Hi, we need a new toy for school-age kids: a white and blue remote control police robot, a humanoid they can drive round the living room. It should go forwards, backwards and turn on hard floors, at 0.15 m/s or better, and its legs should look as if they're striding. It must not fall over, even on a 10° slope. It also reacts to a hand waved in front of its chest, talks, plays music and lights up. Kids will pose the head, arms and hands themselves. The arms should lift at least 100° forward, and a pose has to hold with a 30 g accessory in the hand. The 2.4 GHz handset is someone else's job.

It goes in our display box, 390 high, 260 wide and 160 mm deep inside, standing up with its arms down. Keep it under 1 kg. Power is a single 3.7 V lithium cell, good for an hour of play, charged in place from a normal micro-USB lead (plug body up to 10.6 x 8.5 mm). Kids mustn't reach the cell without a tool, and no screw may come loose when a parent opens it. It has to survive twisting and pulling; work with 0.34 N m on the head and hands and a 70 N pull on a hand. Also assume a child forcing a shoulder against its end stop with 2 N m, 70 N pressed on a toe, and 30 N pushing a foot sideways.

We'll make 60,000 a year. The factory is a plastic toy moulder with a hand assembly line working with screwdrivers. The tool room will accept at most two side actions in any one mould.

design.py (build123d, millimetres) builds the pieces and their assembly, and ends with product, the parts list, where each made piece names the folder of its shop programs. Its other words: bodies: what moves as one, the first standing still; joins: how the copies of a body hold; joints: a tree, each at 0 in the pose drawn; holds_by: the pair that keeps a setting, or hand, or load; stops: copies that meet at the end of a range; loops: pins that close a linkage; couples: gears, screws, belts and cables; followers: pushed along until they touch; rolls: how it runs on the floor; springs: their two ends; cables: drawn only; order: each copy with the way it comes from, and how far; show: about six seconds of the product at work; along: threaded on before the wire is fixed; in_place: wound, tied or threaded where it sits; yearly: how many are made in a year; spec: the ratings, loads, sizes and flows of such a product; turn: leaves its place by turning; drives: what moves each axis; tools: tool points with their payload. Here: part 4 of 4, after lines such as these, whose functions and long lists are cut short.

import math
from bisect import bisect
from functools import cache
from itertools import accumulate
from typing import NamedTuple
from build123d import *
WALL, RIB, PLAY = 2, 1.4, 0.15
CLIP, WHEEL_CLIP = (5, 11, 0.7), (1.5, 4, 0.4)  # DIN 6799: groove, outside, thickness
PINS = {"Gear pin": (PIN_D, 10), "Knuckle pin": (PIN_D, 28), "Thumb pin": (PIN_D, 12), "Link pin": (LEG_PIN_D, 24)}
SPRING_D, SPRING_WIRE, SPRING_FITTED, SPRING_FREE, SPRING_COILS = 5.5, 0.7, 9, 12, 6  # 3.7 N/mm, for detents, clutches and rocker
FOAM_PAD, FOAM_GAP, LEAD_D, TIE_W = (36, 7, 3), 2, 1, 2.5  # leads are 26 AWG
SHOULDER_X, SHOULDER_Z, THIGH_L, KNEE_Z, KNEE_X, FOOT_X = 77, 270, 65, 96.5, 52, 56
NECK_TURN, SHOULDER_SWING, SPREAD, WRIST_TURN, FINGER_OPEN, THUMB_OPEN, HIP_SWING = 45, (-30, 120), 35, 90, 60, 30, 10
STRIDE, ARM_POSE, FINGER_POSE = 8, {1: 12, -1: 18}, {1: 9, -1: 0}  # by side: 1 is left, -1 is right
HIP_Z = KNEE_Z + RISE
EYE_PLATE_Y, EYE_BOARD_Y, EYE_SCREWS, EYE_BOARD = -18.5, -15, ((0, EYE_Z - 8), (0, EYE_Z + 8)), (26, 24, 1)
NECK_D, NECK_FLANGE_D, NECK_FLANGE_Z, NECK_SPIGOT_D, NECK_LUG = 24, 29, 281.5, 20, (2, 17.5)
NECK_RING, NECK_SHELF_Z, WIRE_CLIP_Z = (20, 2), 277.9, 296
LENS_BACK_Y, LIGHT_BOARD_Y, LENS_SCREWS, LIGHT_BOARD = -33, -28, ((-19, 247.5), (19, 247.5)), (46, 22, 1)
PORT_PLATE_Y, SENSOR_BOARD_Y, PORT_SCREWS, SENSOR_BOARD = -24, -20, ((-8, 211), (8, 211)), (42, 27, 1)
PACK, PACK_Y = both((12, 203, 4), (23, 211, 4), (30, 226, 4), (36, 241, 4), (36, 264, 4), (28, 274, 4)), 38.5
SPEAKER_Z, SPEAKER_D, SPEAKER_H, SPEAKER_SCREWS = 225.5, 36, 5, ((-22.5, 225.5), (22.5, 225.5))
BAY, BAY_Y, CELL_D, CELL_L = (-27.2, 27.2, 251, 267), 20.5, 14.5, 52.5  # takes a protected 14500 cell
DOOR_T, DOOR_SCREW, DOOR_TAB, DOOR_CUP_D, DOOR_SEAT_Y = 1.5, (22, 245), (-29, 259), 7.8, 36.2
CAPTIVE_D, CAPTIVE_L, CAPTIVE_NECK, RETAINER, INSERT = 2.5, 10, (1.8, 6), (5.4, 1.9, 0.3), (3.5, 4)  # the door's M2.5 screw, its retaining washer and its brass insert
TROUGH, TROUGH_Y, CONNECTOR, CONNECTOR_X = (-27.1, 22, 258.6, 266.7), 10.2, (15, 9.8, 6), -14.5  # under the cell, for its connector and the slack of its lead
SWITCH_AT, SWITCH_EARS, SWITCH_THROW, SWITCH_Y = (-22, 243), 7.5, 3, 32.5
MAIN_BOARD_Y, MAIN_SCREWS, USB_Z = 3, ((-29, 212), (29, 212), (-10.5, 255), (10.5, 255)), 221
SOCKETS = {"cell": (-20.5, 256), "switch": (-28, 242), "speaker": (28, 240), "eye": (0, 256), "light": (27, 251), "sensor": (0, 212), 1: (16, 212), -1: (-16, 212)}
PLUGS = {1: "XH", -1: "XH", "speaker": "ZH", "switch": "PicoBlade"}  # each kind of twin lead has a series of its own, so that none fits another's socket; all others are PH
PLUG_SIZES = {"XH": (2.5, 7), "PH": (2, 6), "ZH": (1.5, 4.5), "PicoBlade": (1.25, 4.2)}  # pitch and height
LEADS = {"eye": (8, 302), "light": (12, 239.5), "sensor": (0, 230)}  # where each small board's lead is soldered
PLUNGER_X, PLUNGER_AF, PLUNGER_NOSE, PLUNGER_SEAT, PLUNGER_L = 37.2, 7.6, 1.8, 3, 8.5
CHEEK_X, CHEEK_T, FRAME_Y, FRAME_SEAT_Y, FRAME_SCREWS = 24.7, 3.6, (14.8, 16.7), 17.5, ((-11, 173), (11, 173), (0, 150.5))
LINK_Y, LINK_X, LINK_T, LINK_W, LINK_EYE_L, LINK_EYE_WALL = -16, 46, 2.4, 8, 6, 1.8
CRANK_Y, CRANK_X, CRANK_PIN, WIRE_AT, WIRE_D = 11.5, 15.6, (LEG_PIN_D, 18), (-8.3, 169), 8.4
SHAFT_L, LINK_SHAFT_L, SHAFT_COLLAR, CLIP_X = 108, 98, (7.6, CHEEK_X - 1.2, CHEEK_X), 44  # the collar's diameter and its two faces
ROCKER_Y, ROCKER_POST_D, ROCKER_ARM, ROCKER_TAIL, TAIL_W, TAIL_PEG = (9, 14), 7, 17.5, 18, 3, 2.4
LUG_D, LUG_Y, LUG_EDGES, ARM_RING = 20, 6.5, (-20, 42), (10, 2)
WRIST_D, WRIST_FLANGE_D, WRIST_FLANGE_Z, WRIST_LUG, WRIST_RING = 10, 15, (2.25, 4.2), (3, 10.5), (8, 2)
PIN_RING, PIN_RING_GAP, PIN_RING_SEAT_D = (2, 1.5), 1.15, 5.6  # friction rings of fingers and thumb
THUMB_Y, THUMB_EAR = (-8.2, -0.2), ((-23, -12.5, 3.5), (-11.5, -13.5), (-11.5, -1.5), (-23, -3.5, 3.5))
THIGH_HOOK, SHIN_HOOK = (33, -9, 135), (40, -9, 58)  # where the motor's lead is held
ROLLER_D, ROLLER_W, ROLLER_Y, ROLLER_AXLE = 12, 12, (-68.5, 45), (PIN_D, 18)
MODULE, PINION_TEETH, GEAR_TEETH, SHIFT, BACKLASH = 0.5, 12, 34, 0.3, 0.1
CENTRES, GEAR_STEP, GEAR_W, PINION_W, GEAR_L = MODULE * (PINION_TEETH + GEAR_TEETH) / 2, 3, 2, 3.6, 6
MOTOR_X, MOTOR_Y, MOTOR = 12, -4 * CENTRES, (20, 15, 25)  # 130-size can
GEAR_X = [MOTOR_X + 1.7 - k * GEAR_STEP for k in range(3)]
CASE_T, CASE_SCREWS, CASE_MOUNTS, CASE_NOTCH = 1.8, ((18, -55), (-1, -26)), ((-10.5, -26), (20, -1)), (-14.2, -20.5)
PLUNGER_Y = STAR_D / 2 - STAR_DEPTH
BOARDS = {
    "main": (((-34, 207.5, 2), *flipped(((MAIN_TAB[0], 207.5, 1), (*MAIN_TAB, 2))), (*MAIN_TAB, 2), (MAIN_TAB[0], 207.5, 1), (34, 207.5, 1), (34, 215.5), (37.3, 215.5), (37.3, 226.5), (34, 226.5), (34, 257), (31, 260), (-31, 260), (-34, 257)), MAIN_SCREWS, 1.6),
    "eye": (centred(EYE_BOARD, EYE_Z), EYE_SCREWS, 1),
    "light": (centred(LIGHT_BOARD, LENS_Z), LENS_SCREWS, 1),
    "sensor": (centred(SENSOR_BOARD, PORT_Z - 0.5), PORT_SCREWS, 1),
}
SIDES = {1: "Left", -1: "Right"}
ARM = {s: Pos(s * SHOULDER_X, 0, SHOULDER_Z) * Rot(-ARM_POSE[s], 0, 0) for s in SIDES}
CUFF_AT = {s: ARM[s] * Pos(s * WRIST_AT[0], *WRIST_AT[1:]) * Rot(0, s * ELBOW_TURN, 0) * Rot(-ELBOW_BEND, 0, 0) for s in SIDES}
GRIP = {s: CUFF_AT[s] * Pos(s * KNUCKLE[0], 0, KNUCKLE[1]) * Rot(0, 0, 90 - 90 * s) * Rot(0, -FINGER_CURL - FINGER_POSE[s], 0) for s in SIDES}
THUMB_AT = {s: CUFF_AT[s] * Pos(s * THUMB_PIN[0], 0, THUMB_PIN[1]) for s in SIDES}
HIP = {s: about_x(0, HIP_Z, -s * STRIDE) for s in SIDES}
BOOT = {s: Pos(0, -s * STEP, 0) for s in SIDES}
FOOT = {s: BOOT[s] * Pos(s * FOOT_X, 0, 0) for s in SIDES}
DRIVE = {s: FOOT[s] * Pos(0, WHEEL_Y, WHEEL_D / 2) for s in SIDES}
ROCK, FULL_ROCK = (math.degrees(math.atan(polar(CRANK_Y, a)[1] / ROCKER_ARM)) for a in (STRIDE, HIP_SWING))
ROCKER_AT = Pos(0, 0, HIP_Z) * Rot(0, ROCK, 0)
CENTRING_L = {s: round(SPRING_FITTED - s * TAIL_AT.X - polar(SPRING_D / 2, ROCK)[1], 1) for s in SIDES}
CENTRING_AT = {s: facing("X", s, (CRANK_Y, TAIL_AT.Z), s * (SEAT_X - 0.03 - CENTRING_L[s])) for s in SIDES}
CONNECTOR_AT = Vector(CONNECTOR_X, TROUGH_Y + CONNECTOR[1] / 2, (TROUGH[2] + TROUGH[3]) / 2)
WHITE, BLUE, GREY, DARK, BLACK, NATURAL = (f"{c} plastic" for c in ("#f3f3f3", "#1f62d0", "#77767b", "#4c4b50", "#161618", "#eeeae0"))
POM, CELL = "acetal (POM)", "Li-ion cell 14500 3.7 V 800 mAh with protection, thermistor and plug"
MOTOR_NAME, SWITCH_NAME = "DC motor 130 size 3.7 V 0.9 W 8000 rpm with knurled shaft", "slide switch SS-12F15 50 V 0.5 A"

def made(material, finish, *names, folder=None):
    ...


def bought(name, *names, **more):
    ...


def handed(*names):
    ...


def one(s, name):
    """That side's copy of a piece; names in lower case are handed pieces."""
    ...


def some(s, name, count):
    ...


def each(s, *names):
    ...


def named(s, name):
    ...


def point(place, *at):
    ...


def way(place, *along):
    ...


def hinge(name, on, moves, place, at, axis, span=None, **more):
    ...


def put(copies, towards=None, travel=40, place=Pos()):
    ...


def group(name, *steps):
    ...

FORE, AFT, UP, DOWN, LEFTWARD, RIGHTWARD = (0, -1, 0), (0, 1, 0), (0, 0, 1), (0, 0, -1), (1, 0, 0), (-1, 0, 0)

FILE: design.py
TRAIN = ("rotor", "first gear", "second gear", "third gear", "wheel")

def side_bodies(s):
    gears = some(s, "Compound gear", 3)
    parts = {
        "shoulder": each(s, "Shoulder axle", "Axle washer", "Axle screw", "armour front", "armour back", "Shoulder insert", "Armour screw", "Arm ring"),
        "arm": each(s, "upper arm front", "upper arm back", "Upper arm screw", "forearm front", "forearm back", "Forearm screw") + some(s, "Elbow screw", 2),
        "hand": each(s, "hand front", "hand back", "Hand screw", "Wrist ring", "Knuckle pin", "Thumb pin", "Finger ring", "Thumb ring"),
        "fingers": each(s, "Fingers"), "thumb": each(s, "thumb"), "plunger": each(s, "Detent plunger"), "link": each(s, "Link"),
        "thigh": each(s, "thigh inner", "thigh outer", "Crank pin", "Hip cap", "Hip cap screw", "Knee cap") + some(s, "Thigh screw", 3),
        "boot": each(s, "boot inner", "boot outer", "Link pin", "Ankle cap", "Ankle cap screw", "Shin trim", "Sole", "Gear case lower", "Gear case upper", "Motor can", "Motor capacitor", "Motor lead tie")
        + [c for n, count in (("Boot screw", 2), ("Sole screw", 4), ("Roller axle", 2), ("Case screw", 2), ("Mount screw", 2), ("Gear pin", 3)) for c in some(s, n, count)],
        "toe roller": some(s, "Roller", 2)[:1], "heel roller": some(s, "Roller", 2)[1:],
        "rotor": each(s, "Motor rotor", "Pinion"), **{n: [c] for n, c in zip(TRAIN[1:], gears)},
        "wheel": each(s, "Clutch gear", "Wheel hub", "Tyre", "Clutch spring", "Clutch washer", "Wheel axle", "Wheel clip"),
    }
    return {named(s, n): copies for n, copies in parts.items()}


def side_joints(s):
    n, swing = lambda name: named(s, name), (-HIP_SWING - s * STRIDE, HIP_SWING - s * STRIDE)
    return [
        # The hands hang in front of the thighs, so an arm is first spread by 5 degrees to swing it back past the leg. The greased detent clicks at 0.3 N m, three times what arm and load ask.
        hinge(n("shoulder"), "torso", n("shoulder"), ARM[s], (0, 0, 0), (-1, 0, 0), [a - ARM_POSE[s] for a in SHOULDER_SWING], holds_by=each(s, "Detent plunger", "Shoulder axle"), after={n("spread"): 5}),
        {"name": n("detent"), "type": "slide", "on": "torso", "moves": n("plunger"), "at": [s * PLUNGER_X, PLUNGER_Y, SHOULDER_Z], "axis": [0, 1, 0], "range": [0, 1]},
        hinge(n("spread"), n("shoulder"), n("arm"), ARM[s], (0, 0, 0), (0, -s, 0), (0, SPREAD), holds_by=each(s, "Arm ring", "upper arm back")),
        hinge(n("wrist"), n("arm"), n("hand"), CUFF_AT[s], (0, 0, 0), (0, 0, s), (-WRIST_TURN, WRIST_TURN), holds_by=each(s, "Wrist ring", "forearm back")),
        hinge(n("fingers"), n("hand"), n("fingers"), GRIP[s], (0, 0, 0), FORE, (-FINGER_POSE[s], FINGER_OPEN - FINGER_POSE[s]), holds_by=each(s, "Finger ring", "Fingers")),
        hinge(n("thumb"), n("hand"), n("thumb"), THUMB_AT[s], (0, sum(THUMB_Y) / 2, 0), (0, s, 0), (0, THUMB_OPEN), holds_by=each(s, "Thumb ring", "thumb")),
        hinge(n("hip"), "torso", n("thigh"), Pos(), (s * (CHEEK_X + CLIP_X) / 2, 0, HIP_Z), (-1, 0, 0), swing),
        hinge(n("knee"), n("thigh"), n("boot"), BOOT[s], (s * KNEE_X, 0, KNEE_Z), (1, 0, 0), swing),
        hinge(n("link"), "torso", n("link"), Pos(), (s * LINK_X, LINK_Y, HIP_Z), (-1, 0, 0), swing),
        *(hinge(n(name), n("boot"), n(name), FOOT[s], (0, y, ROLLER_D / 2), (1, 0, 0)) for name, y in zip(("toe roller", "heel roller"), ROLLER_Y)),
        *(hinge(n(name), n("boot"), n(name), DRIVE[s], (x, (k - 4) * CENTRES, 0), (1, 0, 0)) for k, (name, x) in enumerate(zip(TRAIN, (MOTOR_X, *GEAR_X, 0)))),
    ]


def side_stops(s):
    ends = {j["name"]: j.get("range") for j in side_joints(s)}
    pairs = {"shoulder": (one(s, "Shoulder axle"), "Back shell-1"), "spread": each(s, "upper arm front", "armour front"), "wrist": each(s, "hand front", "forearm back"),
             "fingers": each(s, "Fingers", "hand front"), "thumb": each(s, "thumb", "hand front"), "hip": (one(s, "thigh inner"), "Link shaft-1")}
    return [{"joint": named(s, name), "at": at, "between": list(pair)} for name, pair in pairs.items() for at in ends[named(s, name)]]


def side_joins(s):
    """Trims are bonded with solvent, each to one half shell only. The knee's screw is reached through its cap; hip and ankle caps unscrew."""
    glued = [each(s, *pair) for pair in (("Knee cap", "thigh outer"), ("Shoulder insert", "armour front"))] + [[one(s, "Ear cap"), "Helmet front-1"]]
    pressed = [each(s, "Pinion", "Motor rotor"), each(s, "Tyre", "Wheel hub"), each(s, "Crank pin", "thigh inner"), *([c, one(s, "Sole")] for c in some(s, "Roller axle", 2))]
    return [*([*pair, "glue"] for pair in glued), *([*pair, "press"] for pair in pressed), [*each(s, "Motor capacitor", "Motor can"), "solder"]]


def arm_steps(s):
    n, c, out, cuff, arm = lambda name: named(s, name), lambda name: one(s, name), (s, 0, 0), CUFF_AT[s], ARM[s]
    return [
        group(n("hand"), put(c("hand back")), put(each(s, "Knuckle pin", "Thumb pin"), FORE, 20, cuff), *(put(c(name), FORE, 35, cuff) for name in ("Thumb ring", "thumb", *("Finger ring", "Fingers")[::s])),
              put(c("hand front"), FORE, 40, cuff), put(c("Hand screw"), AFT, 30, cuff), put(c("Wrist ring"), UP, 15, cuff)),
        group(n("upper arm"), put(c("upper arm front")), put(c("upper arm back"), AFT, 40, arm), put(c("Upper arm screw"), AFT, 40, arm)),
        group(n("limb"), put(c("forearm back")), put(["@" + n("hand"), "@" + n("upper arm")], FORE, 70, cuff), put(c("forearm front"), FORE, 70, cuff), put([c("Forearm screw"), *some(s, "Elbow screw", 2)], AFT, 45, cuff)),
        group(n("axle"), put(c("Shoulder axle")), put(c("Axle washer"), out, 10), put(c("Axle screw"), out, 15)),
        group(n("arm"), put(c("armour back")), put([c("Arm ring"), "@" + n("axle")], FORE, 50, arm), put("@" + n("limb"), FORE, 70, arm),
              put(c("armour front"), FORE, 60, arm), put(c("Armour screw"), AFT, 45, arm), put(c("Shoulder insert"), out, 15)),
    ]


def boot_steps(s):
    n, c, out, right, left = lambda name: named(s, name), lambda name: one(s, name), (s, 0, 0), (1, 0, 0), (-1, 0, 0)
    gears, pins, sole_screws = some(s, "Compound gear", 3), some(s, "Gear pin", 3), some(s, "Sole screw", 4)
    return [
        group(n("motor"), put(each(s, "Motor can", "Motor rotor")), put(c("Pinion"), right, 10), put(c("Motor capacitor"), UP, 10)),
        group(n("hub"), put(c("Wheel hub")), put(c("Tyre"), left, 12)),
        # Clutch dogs, wheel axle, gear pins and teeth get a film of silicone grease (NLGI 2, safe on ABS) as they go together; the tyre stays dry.
        group(n("wheel"), put(c("Wheel axle")), *(put(copy, right, 30) for copy in (c("Clutch washer"), c("Clutch spring"), "@" + n("hub"), c("Clutch gear"))), put(c("Wheel clip"), FORE, 4)),
        *(group(n(name), put(gear), put(pin, right, 12)) for name, gear, pin in zip(TRAIN[1:], gears, pins)),
        group(n("train"), put("@" + n("wheel")), *(put("@" + n(name), right, 20) for name in TRAIN[3:0:-1]), put("@" + n("motor"), FORE, 25)),
        group(n("drive"), put(c("Gear case lower")), put("@" + n("train"), UP, 35), put(c("Gear case upper"), UP, 30), put(some(s, "Case screw", 2), UP, 20)),
        group(n("sole"), put(c("Sole")), put(some(s, "Roller", 2), UP, 20), put(some(s, "Roller axle", 2), out, 45), put("@" + n("drive"), UP, 30), put(some(s, "Mount screw", 2), UP, 25),
              {"put": [c("Motor lead tie")], "in_place": "tied"}),
        # The sole is screwed to the open inner half; the motor's lead is laid in that half's hook and out of the knee, and only then is the boot closed.
        group(n("boot"), put(c("boot inner")), put(each(s, "Link pin", "Shin trim"), out, 40), put(c("Link"), out, 30), put("@" + n("sole"), DOWN, 40), put(sole_screws[s > 0::2], DOWN, 15),
              put(c("boot outer"), out, 50), put(some(s, "Boot screw", 2), out, 55), put(sole_screws[s < 0::2], DOWN, 15), put(c("Ankle cap"), out, 10), put(c("Ankle cap screw"), out, 15)),
    ]


def leg_steps(s):
    """While the thigh is open, the motor's lead is laid in its hook, put through its hole and dropped into the cheek's notch."""
    c, out = lambda name: one(s, name), (s, 0, 0)
    return [put("@" + named(s, "thigh"), out, 45), put(c("E-clip"), AFT, 30, HIP[s]), put("@" + named(s, "boot"), out, 60), put(c("thigh outer"), out, 50), put(some(s, "Thigh screw", 3), out, 45),
            put(each(s, "Hip cap", "Knee cap"), out, 10), put(c("Hip cap screw"), out, 15)]


def shoulder_steps(s):
    """Star wheel and journal get the same silicone grease as the gears before the arm is laid in; the rubber friction rings stay dry."""
    return [put("@" + named(s, "arm"), FORE, 70), put(one(s, "Axle strap"), FORE, 25), put(some(s, "Strap screw", 2), FORE, 25)]


def numbered(name, count):
    return [f"{name}-{k + 1}" for k in range(count)]


def lead(socket, colours, pitch, start, *through, across=(1, 0, 0)):
    """The wires from a device, whose terminals lie a pitch apart, to its socket on the main board, if it has one; each point is (body, place, direction)."""
    beside = lambda along: Vector(UP if across == UP and along[2] == 0 else (1, along[0] != 0, 0)) * (LEAD_D + 0.02)
    gaps = [(start, Vector(across) * pitch), *((p, beside(p[2])) for p in through)]
    if socket:
        (x, z), (spacing, high) = SOCKETS[socket], PLUG_SIZES[PLUGS.get(socket, "PH")]
        gaps.append((("torso", (x, MAIN_BOARD_Y - BOARDS["main"][2] - high, z), AFT), Vector(spacing, 0, 0)))
    return [{"d": LEAD_D, "finish": f"{colour} rubber", "through": [[body, list(Vector(at) + gap * (k - (len(colours) - 1) / 2)), list(along)] for (body, at, along), gap in gaps]} for k, colour in enumerate(colours)]


PAIR, CELL_WIRES = ("red", "black"), ("red", "black", "white")
PIGTAIL = ((13, 18.5, LEFTWARD), (17, 15, FORE), (13, 11.6, RIGHTWARD), (2, 11.6, RIGHTWARD), (-2.5, 7, FORE), (-12, -6, (-1, -1, 0)))  # x, y and direction of the cell's lead, from its connector on


def in_torso(*points):
    return [("torso", *p) for p in points]


def connector_end(s):
    return tuple(CONNECTOR_AT + (s * CONNECTOR[0] / 2, 0, 0))


def motor_lead(s):
    boot, thigh = named(s, "boot"), named(s, "thigh")
    on = lambda body, place, at, along: (body, point(place, *at), way(place, *along))
    hooked = lambda body, place, at: [on(body, place, (s * at[0], at[1], at[2] + z), UP) for z in (-2, 2)]
    return lead(s, PAIR, 5, on(boot, DRIVE[s], (MOTOR_X - MOTOR[2] - 4.4, MOTOR_Y, 0), (-1, 0.5, 0)), on(boot, DRIVE[s], (-21.5, -35, -4), (0, 1, -0.5)),
                on(boot, DRIVE[s], (-16, -25, -9), (0.4, 1, 0)), *(on(boot, DRIVE[s], (*CASE_NOTCH, z), UP) for z in (-CASE_T - TIE_W, CASE_T + 1)),
                on(boot, DRIVE[s], (-14, -16, 22), (0, 0.3, 1)), *hooked(boot, BOOT[s], SHIN_HOOK), on(boot, BOOT[s], (s * 44, SHIN_HOOK[1], KNEE_Z), UP), *hooked(thigh, HIP[s], THIGH_HOOK),
                on(thigh, HIP[s], (s * 35, -9.5, HIP_Z), UP), on(thigh, HIP[s], (s * 29, *WIRE_AT), (-s, 0, 0)),
                ("torso", (s * 21, *WIRE_AT), (-s, 0, 0)), ("torso", (s * 17.5, -10, 176), UP), ("torso", (s * 19.5, -11, 186), UP), ("torso", (s * 17, -13, 203), UP), across=AFT)


product = {
    "name": "Remote-controlled police robot toy",
    "yearly": 60000,
    "pieces": {
        **made("ABS", WHITE, "Helmet front", "Helmet back", "Chest shell", "Back shell", "Battery door", "Speaker clamp", "Axle strap", "Hip frame", "Sole", "Gear case lower", "Gear case upper",
               *handed("armour front", "armour back", "forearm front", "forearm back", "thigh inner", "thigh outer", "boot inner", "boot outer")),
        **made("ABS", BLUE, "Crest", "Chin trim", "Shoulder insert", "Shin trim"),
        **made("ABS", BLUE, "Ear cap", "Hip cap", "Knee cap", "Ankle cap", folder="cap"),
        **made("ABS", GREY, "Badge", *handed("upper arm front", "upper arm back")),
        **made("ABS", DARK, "Fingers", *handed("hand front", "hand back", "thumb")),
        **made("ABS", BLACK, "Visor", "Lens bezel", "Port insert"),
        **made("PC", "#ff2a1a plastic", "Eye pipe"),
        **made("PC", "#1fae4a plastic", "Chest lens"),
        **made(POM, NATURAL, "Shoulder axle", "Detent plunger", "Rocker", "Link", "Pinion", "Compound gear", "Clutch gear", "Wheel hub", "Roller"),
        **made("TPE", "black rubber", "Tyre"),
        **made("foam", "black rubber", "Cell pad", "Speaker pad", folder="foam_pad"),
        **made("bolt steel 23MnB4", "zinc steel", "Hip shaft", "Link shaft"),
        **made("cold-heading steel C10C", "zinc steel", "Wheel axle"),
        **made("spring steel", "steel", "Detent spring", "Clutch spring", folder="pressure_spring"),
        **made("spring steel", "steel", *handed("centring spring")),
        **made("FR4", "FR4", "Main board", "Eye board", "Light board", "Sensor board"),
        **bought("TAPPING 2.6x8", *(f"{n} screw" for n in ("Helmet", "Torso", "Board", "Speaker", "Armour", "Upper arm", "Forearm", "Hand", "Frame", "Rocker", "Thigh", "Boot"))),
        **bought("TAPPING 2.6x10", "Mount screw"),
        **bought("TAPPING 2.6x12", "Elbow screw"),
        **bought(f"captive pan head screw M{CAPTIVE_D} x {CAPTIVE_L} with reduced shank", "Door screw", material="steel", finish="zinc steel", grams=0.5,
                 threads=[{"male": True, "d": CAPTIVE_D, "pitch": 0.45, "from": [0, 0, -CAPTIVE_NECK[1]], "to": [0, 0, -CAPTIVE_L]}]),
        **bought(f"retaining washer for captive screw M{CAPTIVE_D}", "Screw retainer", material="spring steel", finish="blackened steel", grams=0.05, flexible=True),
        **bought(f"INSERT M{CAPTIVE_D}x{INSERT[1]}", "Door insert"),
        **bought("keyed wire-to-wire connector PH 2.0, 3 ways, 2 A", "Cell connector", material="PA6", finish=NATURAL, grams=0.6),
        **bought("TAPPING 2.3x6", "Light screw", "Switch screw"),
        **bought("TAPPING 2.3x6", "Hip cap screw", "Ankle cap screw", finish="blackened steel"),  # sunk in the caps' dark sockets
        **bought("TAPPING 2.3x8", "Sole screw", "Case screw", "Strap screw"),
        **bought("TAPPING 3x8", "Axle screw"),
        **bought("TAPPING 2.3x10", "Eye screw", "Sensor screw"),
        **bought("large washer ISO 7093 M3", "Rocker washer", material="steel", finish="zinc steel", grams=0.35),
        **bought("large washer ISO 7093 M4", "Axle washer", material="steel", finish="zinc steel", grams=0.77),
        **bought("cable tie 2.5 x 60", "Motor lead tie", "Eye lead tie", material="PA6", finish=NATURAL, grams=0.05),
        **bought("ISO7089 M2.5", "Clutch washer"),
        **bought(f"DIN6799 {CLIP[0]}", "E-clip"),
        **bought(f"DIN6799 {WHEEL_CLIP[0]}", "Wheel clip"),
        **{n: {"bought": f"ISO2338 {d}x{length}"} for n, (d, length) in PINS.items()},
        **bought("knurled steel axle {}x{}".format(*ROLLER_AXLE), "Roller axle", material="steel", finish="steel", grams=0.44),
        **bought("knurled steel axle {}x{}".format(*CRANK_PIN), "Crank pin", material="steel", finish="steel", grams=1.8),
        **{n: {"bought": f"ORING {size[0]}x{size[1]}"} for n, size in (("Neck ring", NECK_RING), ("Arm ring", ARM_RING), ("Wrist ring", WRIST_RING), ("Finger ring", PIN_RING), ("Thumb ring", PIN_RING))},
        **bought(MOTOR_NAME, "Motor can", material="steel", finish="zinc steel", grams=16),
        **bought(MOTOR_NAME, "Motor rotor", material="steel", finish="steel", grams=0.8),
        **bought("ceramic disc capacitor 100 nF 50 V", "Motor capacitor", material="ceramic", finish="#c98a3c paint", grams=0.2),
        **bought(CELL, "Cell", material="steel", finish="#2a7fd4 plastic", grams=20),
        **bought("speaker 36 mm 8 ohm 0.5 W", "Speaker", material="steel", finish="zinc steel", grams=9),
        **bought(SWITCH_NAME, "Switch body", material="steel", finish="zinc steel", grams=1),
        **bought(SWITCH_NAME, "Switch slider", material="PA6", finish=BLACK, grams=0.2),
    },
    "bodies": {
        "torso": ["Back shell-1", "Chest shell-1"],
        "head": [*(f"{n}-1" for n in ("Helmet front", "Helmet back", "Visor", "Eye pipe", "Eye board", "Crest", "Chin trim", "Neck ring", "Eye lead tie")), *(c for n in ("Eye screw", "Ear cap", "Helmet screw") for c in numbered(n, 2))],
        "rocker": ["Rocker-1"],
        "slider": ["Switch slider-1"],
        **side_bodies(1), **side_bodies(-1),
    },
    "joins": [["Crest-1", "Helmet front-1", "glue"], ["Chin trim-1", "Helmet front-1", "glue"], ["Badge-1", "Chest shell-1", "glue"], ["Cell pad-1", "Battery door-1", "glue"],
              ["Speaker pad-1", "Speaker clamp-1", "glue"], ["Door insert-1", "Back shell-1", "press"], ["Screw retainer-1", "Battery door-1", "press"],
              ["Hip shaft-1", "Hip frame-1", "press"], ["Link shaft-1", "Hip frame-1", "press"], *side_joins(1), *side_joins(-1)],
    "joints": [
        hinge("neck", "torso", "head", Pos(), (0, 0, NECK_FLANGE_Z), UP, (-NECK_TURN, NECK_TURN), holds_by=["Neck ring-1", "Back shell-1"]),
        hinge("rocker", "torso", "rocker", Pos(), (0, CRANK_Y, HIP_Z), AFT, (-FULL_ROCK - ROCK, FULL_ROCK - ROCK)),
        {"name": "switch", "type": "slide", "on": "torso", "moves": "slider", "at": [SWITCH_AT[0], SWITCH_Y, SWITCH_AT[1]], "axis": [1, 0, 0], "range": [-SWITCH_THROW, 0], "holds_by": ["Switch slider-1", "Switch body-1"]},
        *side_joints(1), *side_joints(-1),
    ],
    "stops": [*({"joint": "neck", "at": s * NECK_TURN, "between": ["Helmet back-1", "Back shell-1"]} for s in SIDES), *side_stops(1), *side_stops(-1)],
    "loops": [*({"between": [named(s, "link"), named(s, "boot")], "at": point(BOOT[s], s * LINK_X, LINK_Y, KNEE_Z), "axis": [1, 0, 0]} for s in SIDES),
              *({"between": ["rocker", named(s, "thigh")], "type": "slot", "at": point(HIP[s], s * ROCKER_ARM, CRANK_Y, HIP_Z), "axis": [1, 0, 0], "along": way(ROCKER_AT, s * CRANK_Y / ROCKER_ARM, -1, 0)} for s in SIDES)],
    "couples": [{"follows": named(s, TRAIN[k]), "drive": named(s, TRAIN[k + 1]), "ratio": -GEAR_TEETH / PINION_TEETH, "between": wheels[k:k + 2]}
                for s in SIDES for wheels in [[one(s, "Pinion"), *some(s, "Compound gear", 3), one(s, "Clutch gear")]] for k in (3, 2, 1, 0)],
    "followers": [{"joint": named(s, "detent"), "between": each(s, "Detent plunger", "Shoulder axle"), "toward": -1} for s in SIDES],
    "springs": [*({"copy": one(s, "centring spring"), "from": ["rocker", point(CENTRING_AT[s], 0, 0, 0)], "to": ["torso", point(CENTRING_AT[s], 0, 0, CENTRING_L[s])]} for s in SIDES),
                *({"copy": one(s, "Detent spring"), "from": [named(s, "plunger"), [s * PLUNGER_X, PLUNGER_Y + PLUNGER_SEAT, SHOULDER_Z]],
                   "to": ["torso", [s * PLUNGER_X, PLUNGER_Y + PLUNGER_SEAT + SPRING_FITTED, SHOULDER_Z]]} for s in SIDES)],
    # 8000 rpm through four stages of 34:12 gives 0.2 m/s. Even on a cell at 3.4 V and with both wheels held, each motor gives 0.09 N m at its wheel; the clutch slips at the peak.
    "drives": [{"joint": named(s, "wheel"), "by": each(s, "Motor can", "Motor rotor"), "rated": 0.045, "peak": 0.07, "speed": 745} for s in SIDES],
    "rolls": {"along": [0, -1, 0], "wheels": [w for s in SIDES for w in ([named(s, "wheel"), one(s, "Tyre")], *zip((named(s, "toe roller"), named(s, "heel roller")), some(s, "Roller", 2)))]},
    "tools": [{"on": one(s, "hand front"), "at": point(CUFF_AT[s], -s * 8, 0, -28), "payload_kg": 0.03} for s in SIDES],  # the hands do no work; a light accessory at most
    # Supply: one protected 3.7 V cell (0.6 A in play, 1.9 A as both motors start), through a 1.5 A resettable fuse and two 4 A transistors to the motor rail.
    # The 3.3 V regulator has its own fuse and transistor straight from the cell (0.2 ohm), so that on a cell at 3.4 V the logic keeps 3 V as both motors start, and over 2.7 V as they reverse.
    # The slide switch, by a twin lead, carries only these transistors' gates and so cuts every load. The micro-USB socket's 5 V charges the cell at 0.25 A.
    # Each foot motor (0.25 A running, 0.7 A as its clutch slips, 1 A stalled): a bridge of four 4 A transistors on the main board, by a twin lead through hip, thigh and shin.
    # Each upper transistor has a driver of its own, so that all four are shut while the motor coasts.
    # Each has a 0.5 A resettable fuse of its own, and a shunt by which the controller stops it after a second over 0.6 A.
    # Speaker (8 ohm, 0.3 W), eye lamps and chest lamps (20 mA each): a transistor each on the main board, by twin leads.
    # Sensor board: two infrared emitters and a receiver, for gestures, by a five-core lead. The hand control is heard from all sides by a 2.4 GHz radio on the main board.
    # The leads from the chest lie in loops of about 120 mm, so that they are plugged in while the chest stands beside the back. The cell's connector lifts out of its trough with the cell.
    # Each lead ends in a keyed plug: JST XH for the motors, ZH for the speaker, PicoBlade for the switch, and PH for lamps (two ways, pinned alike), cell (three) and sensors (five).
    "cables": [
        *motor_lead(1), *motor_lead(-1),
        *lead("eye", PAIR, 3.6, ("head", (LEADS["eye"][0], EYE_BOARD_Y + 1, LEADS["eye"][1]), AFT), ("head", (2, 1, 304), (-0.3, 1, 0)),
              *(("head", (0, 6, WIRE_CLIP_Z + z), DOWN) for z in (TIE_W + 1, -1)), ("torso", (0, 0, 274), DOWN), ("torso", (0, -13, 263), DOWN)),
        *lead("light", PAIR, 3.6, *in_torso(((LEADS["light"][0], LIGHT_BOARD_Y + 1, LEADS["light"][1]), AFT), ((4, -20, 240), RIGHTWARD), ((-24, -20, 240), RIGHTWARD), ((-30, -20, 246), UP),
                                            ((-24, -20, 252), LEFTWARD), ((19, -17, 251), LEFTWARD))),
        *lead("sensor", ("red", "yellow", "white", "green", "black"), 3.6, *in_torso(((LEADS["sensor"][0], SENSOR_BOARD_Y + 1, LEADS["sensor"][1]), AFT), ((0, -14.5, 223), DOWN), ((0, -15.5, 204), DOWN),
                                                                                    ((0, -26, 178), DOWN), ((0, -19, 170), AFT), ((0, -12, 178), UP), ((0, -11, 205), UP))),
        *lead(None, CELL_WIRES, 1.2, *in_torso(((-CELL_L / 2, BAY_Y + CELL_D / 2, CONNECTOR_AT.Z - 2), (-1, -0.6, 0)), ((-28.2, 23.5, CONNECTOR_AT.Z - 2), FORE), ((-26.2, 19, CONNECTOR_AT.Z - 2), (0.6, -1, 0)),
                                               (connector_end(-1), LEFTWARD)), across=UP),
        *lead("cell", CELL_WIRES, 1.2, *in_torso((connector_end(1), LEFTWARD), *(((x, y, CONNECTOR_AT.Z), along) for x, y, along in PIGTAIL), ((SOCKETS["cell"][0], -12, 260), DOWN)), across=UP),
        *lead("switch", ("red", "red"), 3, ("torso", (SWITCH_AT[0] + 1.5, SWITCH_Y - 10, SWITCH_AT[1]), FORE), ("torso", (-38, 4, 242), FORE), ("torso", (-35, -12, 242), (1, 0, 0))),
        *lead("speaker", PAIR, 5, ("torso", (0, PACK_Y - WALL - 3.7, SPEAKER_Z + 12), FORE), ("torso", (20, 16, 238), (1, -0.4, 0)), ("torso", (38, 4, 240), FORE), ("torso", (35, -12, 240), (-1, 0, 0))),
    ],
    "order": [
        group("visor", put("Visor-1"), put("Eye pipe-1", AFT, 20), put("Eye board-1", AFT, 20), put(numbered("Eye screw", 2), AFT, 15)),
        group("helmet back", put("Helmet back-1"), {"put": ["Eye lead tie-1"], "in_place": "tied"}),  # it is tied on the lead, which is hung in as the helmet closes
        group("head", put("Helmet front-1"), put(["Crest-1", "Chin trim-1"], FORE, 20), put("@visor", AFT, 35), put("@helmet back", AFT, 40), put(numbered("Helmet screw", 2), AFT, 50),
              *(put(one(s, "Ear cap"), (s, 0, 0), 10) for s in SIDES), put("Neck ring-1", DOWN, 10)),
        group("chest", put("Chest shell-1"), put("Badge-1", FORE, 15), put(["Lens bezel-1", "Port insert-1"], AFT, 50), put("Chest lens-1", AFT, 50), put(["Light board-1", "Sensor board-1"], AFT, 35),
              put(numbered("Light screw", 2) + numbered("Sensor screw", 2), AFT, 40)),
        *arm_steps(1), *arm_steps(-1), *boot_steps(1), *boot_steps(-1),
        group("rocker", put("Rocker-1"), *(put(one(s, "centring spring"), UP, 10, CENTRING_AT[s]) for s in SIDES)),
        *(group(named(s, "thigh"), put(one(s, "thigh inner")), put(one(s, "Crank pin"), (-s, 0, 0), 15)) for s in SIDES),
        group("legs", put("Hip frame-1"), put("@rocker", FORE, 30), put("Rocker washer-1", FORE, 25), put("Rocker screw-1", FORE, 30),
              put(["Hip shaft-1", "Link shaft-1"], LEFTWARD, 85), *leg_steps(1), *leg_steps(-1)),
        group("door", put("Battery door-1"), put(["Cell pad-1", "Screw retainer-1"], FORE, 10)),
        group("clamp", put("Speaker clamp-1"), put("Speaker pad-1", AFT, 10)),
        put("Back shell-1"), put("Door insert-1", AFT, 15),
        put("Speaker-1", FORE, 45), put("@clamp", FORE, 45), put(["Switch body-1", "Switch slider-1"], FORE, 45), put(numbered("Speaker screw", 2) + numbered("Switch screw", 2), FORE, 45),
        put("Main board-1", FORE, 15), put(numbered("Board screw", 4), FORE, 20), put(numbered("Detent spring", 2), FORE, 30), put(numbered("Detent plunger", 2), FORE, 30),  # silicone grease on the plungers' noses and flanks
        put("@legs", FORE, 80), put(numbered("Frame screw", 3), FORE, 40), *(step for s in SIDES for step in shoulder_steps(s)),
        put("@head", FORE, 70), put("@chest", FORE, 110), put(numbered("Torso screw", 6), AFT, 65),  # back and head lie in a nest; all leads are plugged in before the chest goes on
        put("Cell connector-1", AFT, 35), put("Cell-1", AFT, 25),
        {"put": ["@door"], "turn": {"at": [DOOR_TAB[0], PACK_Y - DOOR_T, DOOR_TAB[1]], "axis": [0, 0, 1], "angle": 10}, "path": [[0.85, 0.15, 0], [0, 20, 0]]}, put("Door screw-1", AFT, 15),
    ],
    "show": [
        {"light": True, "seconds": 0.5},
        {"move": {"left hip": -2 * STRIDE, "roll": 40, "neck": 30}, "seconds": 1},
        {"move": {"left hip": 0, "roll": 80, "neck": -30}, "seconds": 1},
        {"move": {"left hip": -2 * STRIDE, "roll": 120, "neck": 0, "right shoulder": 80, "left spread": 30}, "seconds": 1.2},
        {"move": {"right wrist": 80, "right fingers": 55, "right thumb": 25, "left shoulder": 50, "left wrist": -60, "left fingers": 45, "left thumb": 25, "right spread": 20}, "seconds": 1.2},
        {"move": {"left hip": 0, "roll": 160, **{named(s, n): 0 for s in SIDES for n in ("shoulder", "spread", "wrist", "fingers", "thumb")}}, "seconds": 1.4},
    ],
    "spec": {"size": [None, None, 350], "grams": 900, "volts": 3.7, "run_hours": 1,
             "loads": [{"joint": "neck", "newton_metres": 0.34}, {"joint": "left wrist", "newton_metres": 0.34}, {"joint": "left shoulder", "newton_metres": 2},
                       {"on": "Left hand front-1", "newtons": 70, "way": way(CUFF_AT[1], *DOWN), "at": point(CUFF_AT[1], 0, 0, -10)},
                       {"on": "Left boot outer-1", "newtons": 70, "way": list(DOWN), "at": point(FOOT[1], 2, -70, 22)},
                       {"on": "Left boot inner-1", "newtons": 30, "way": list(LEFTWARD), "at": point(FOOT[1], -32, -10, 10)}]},
}
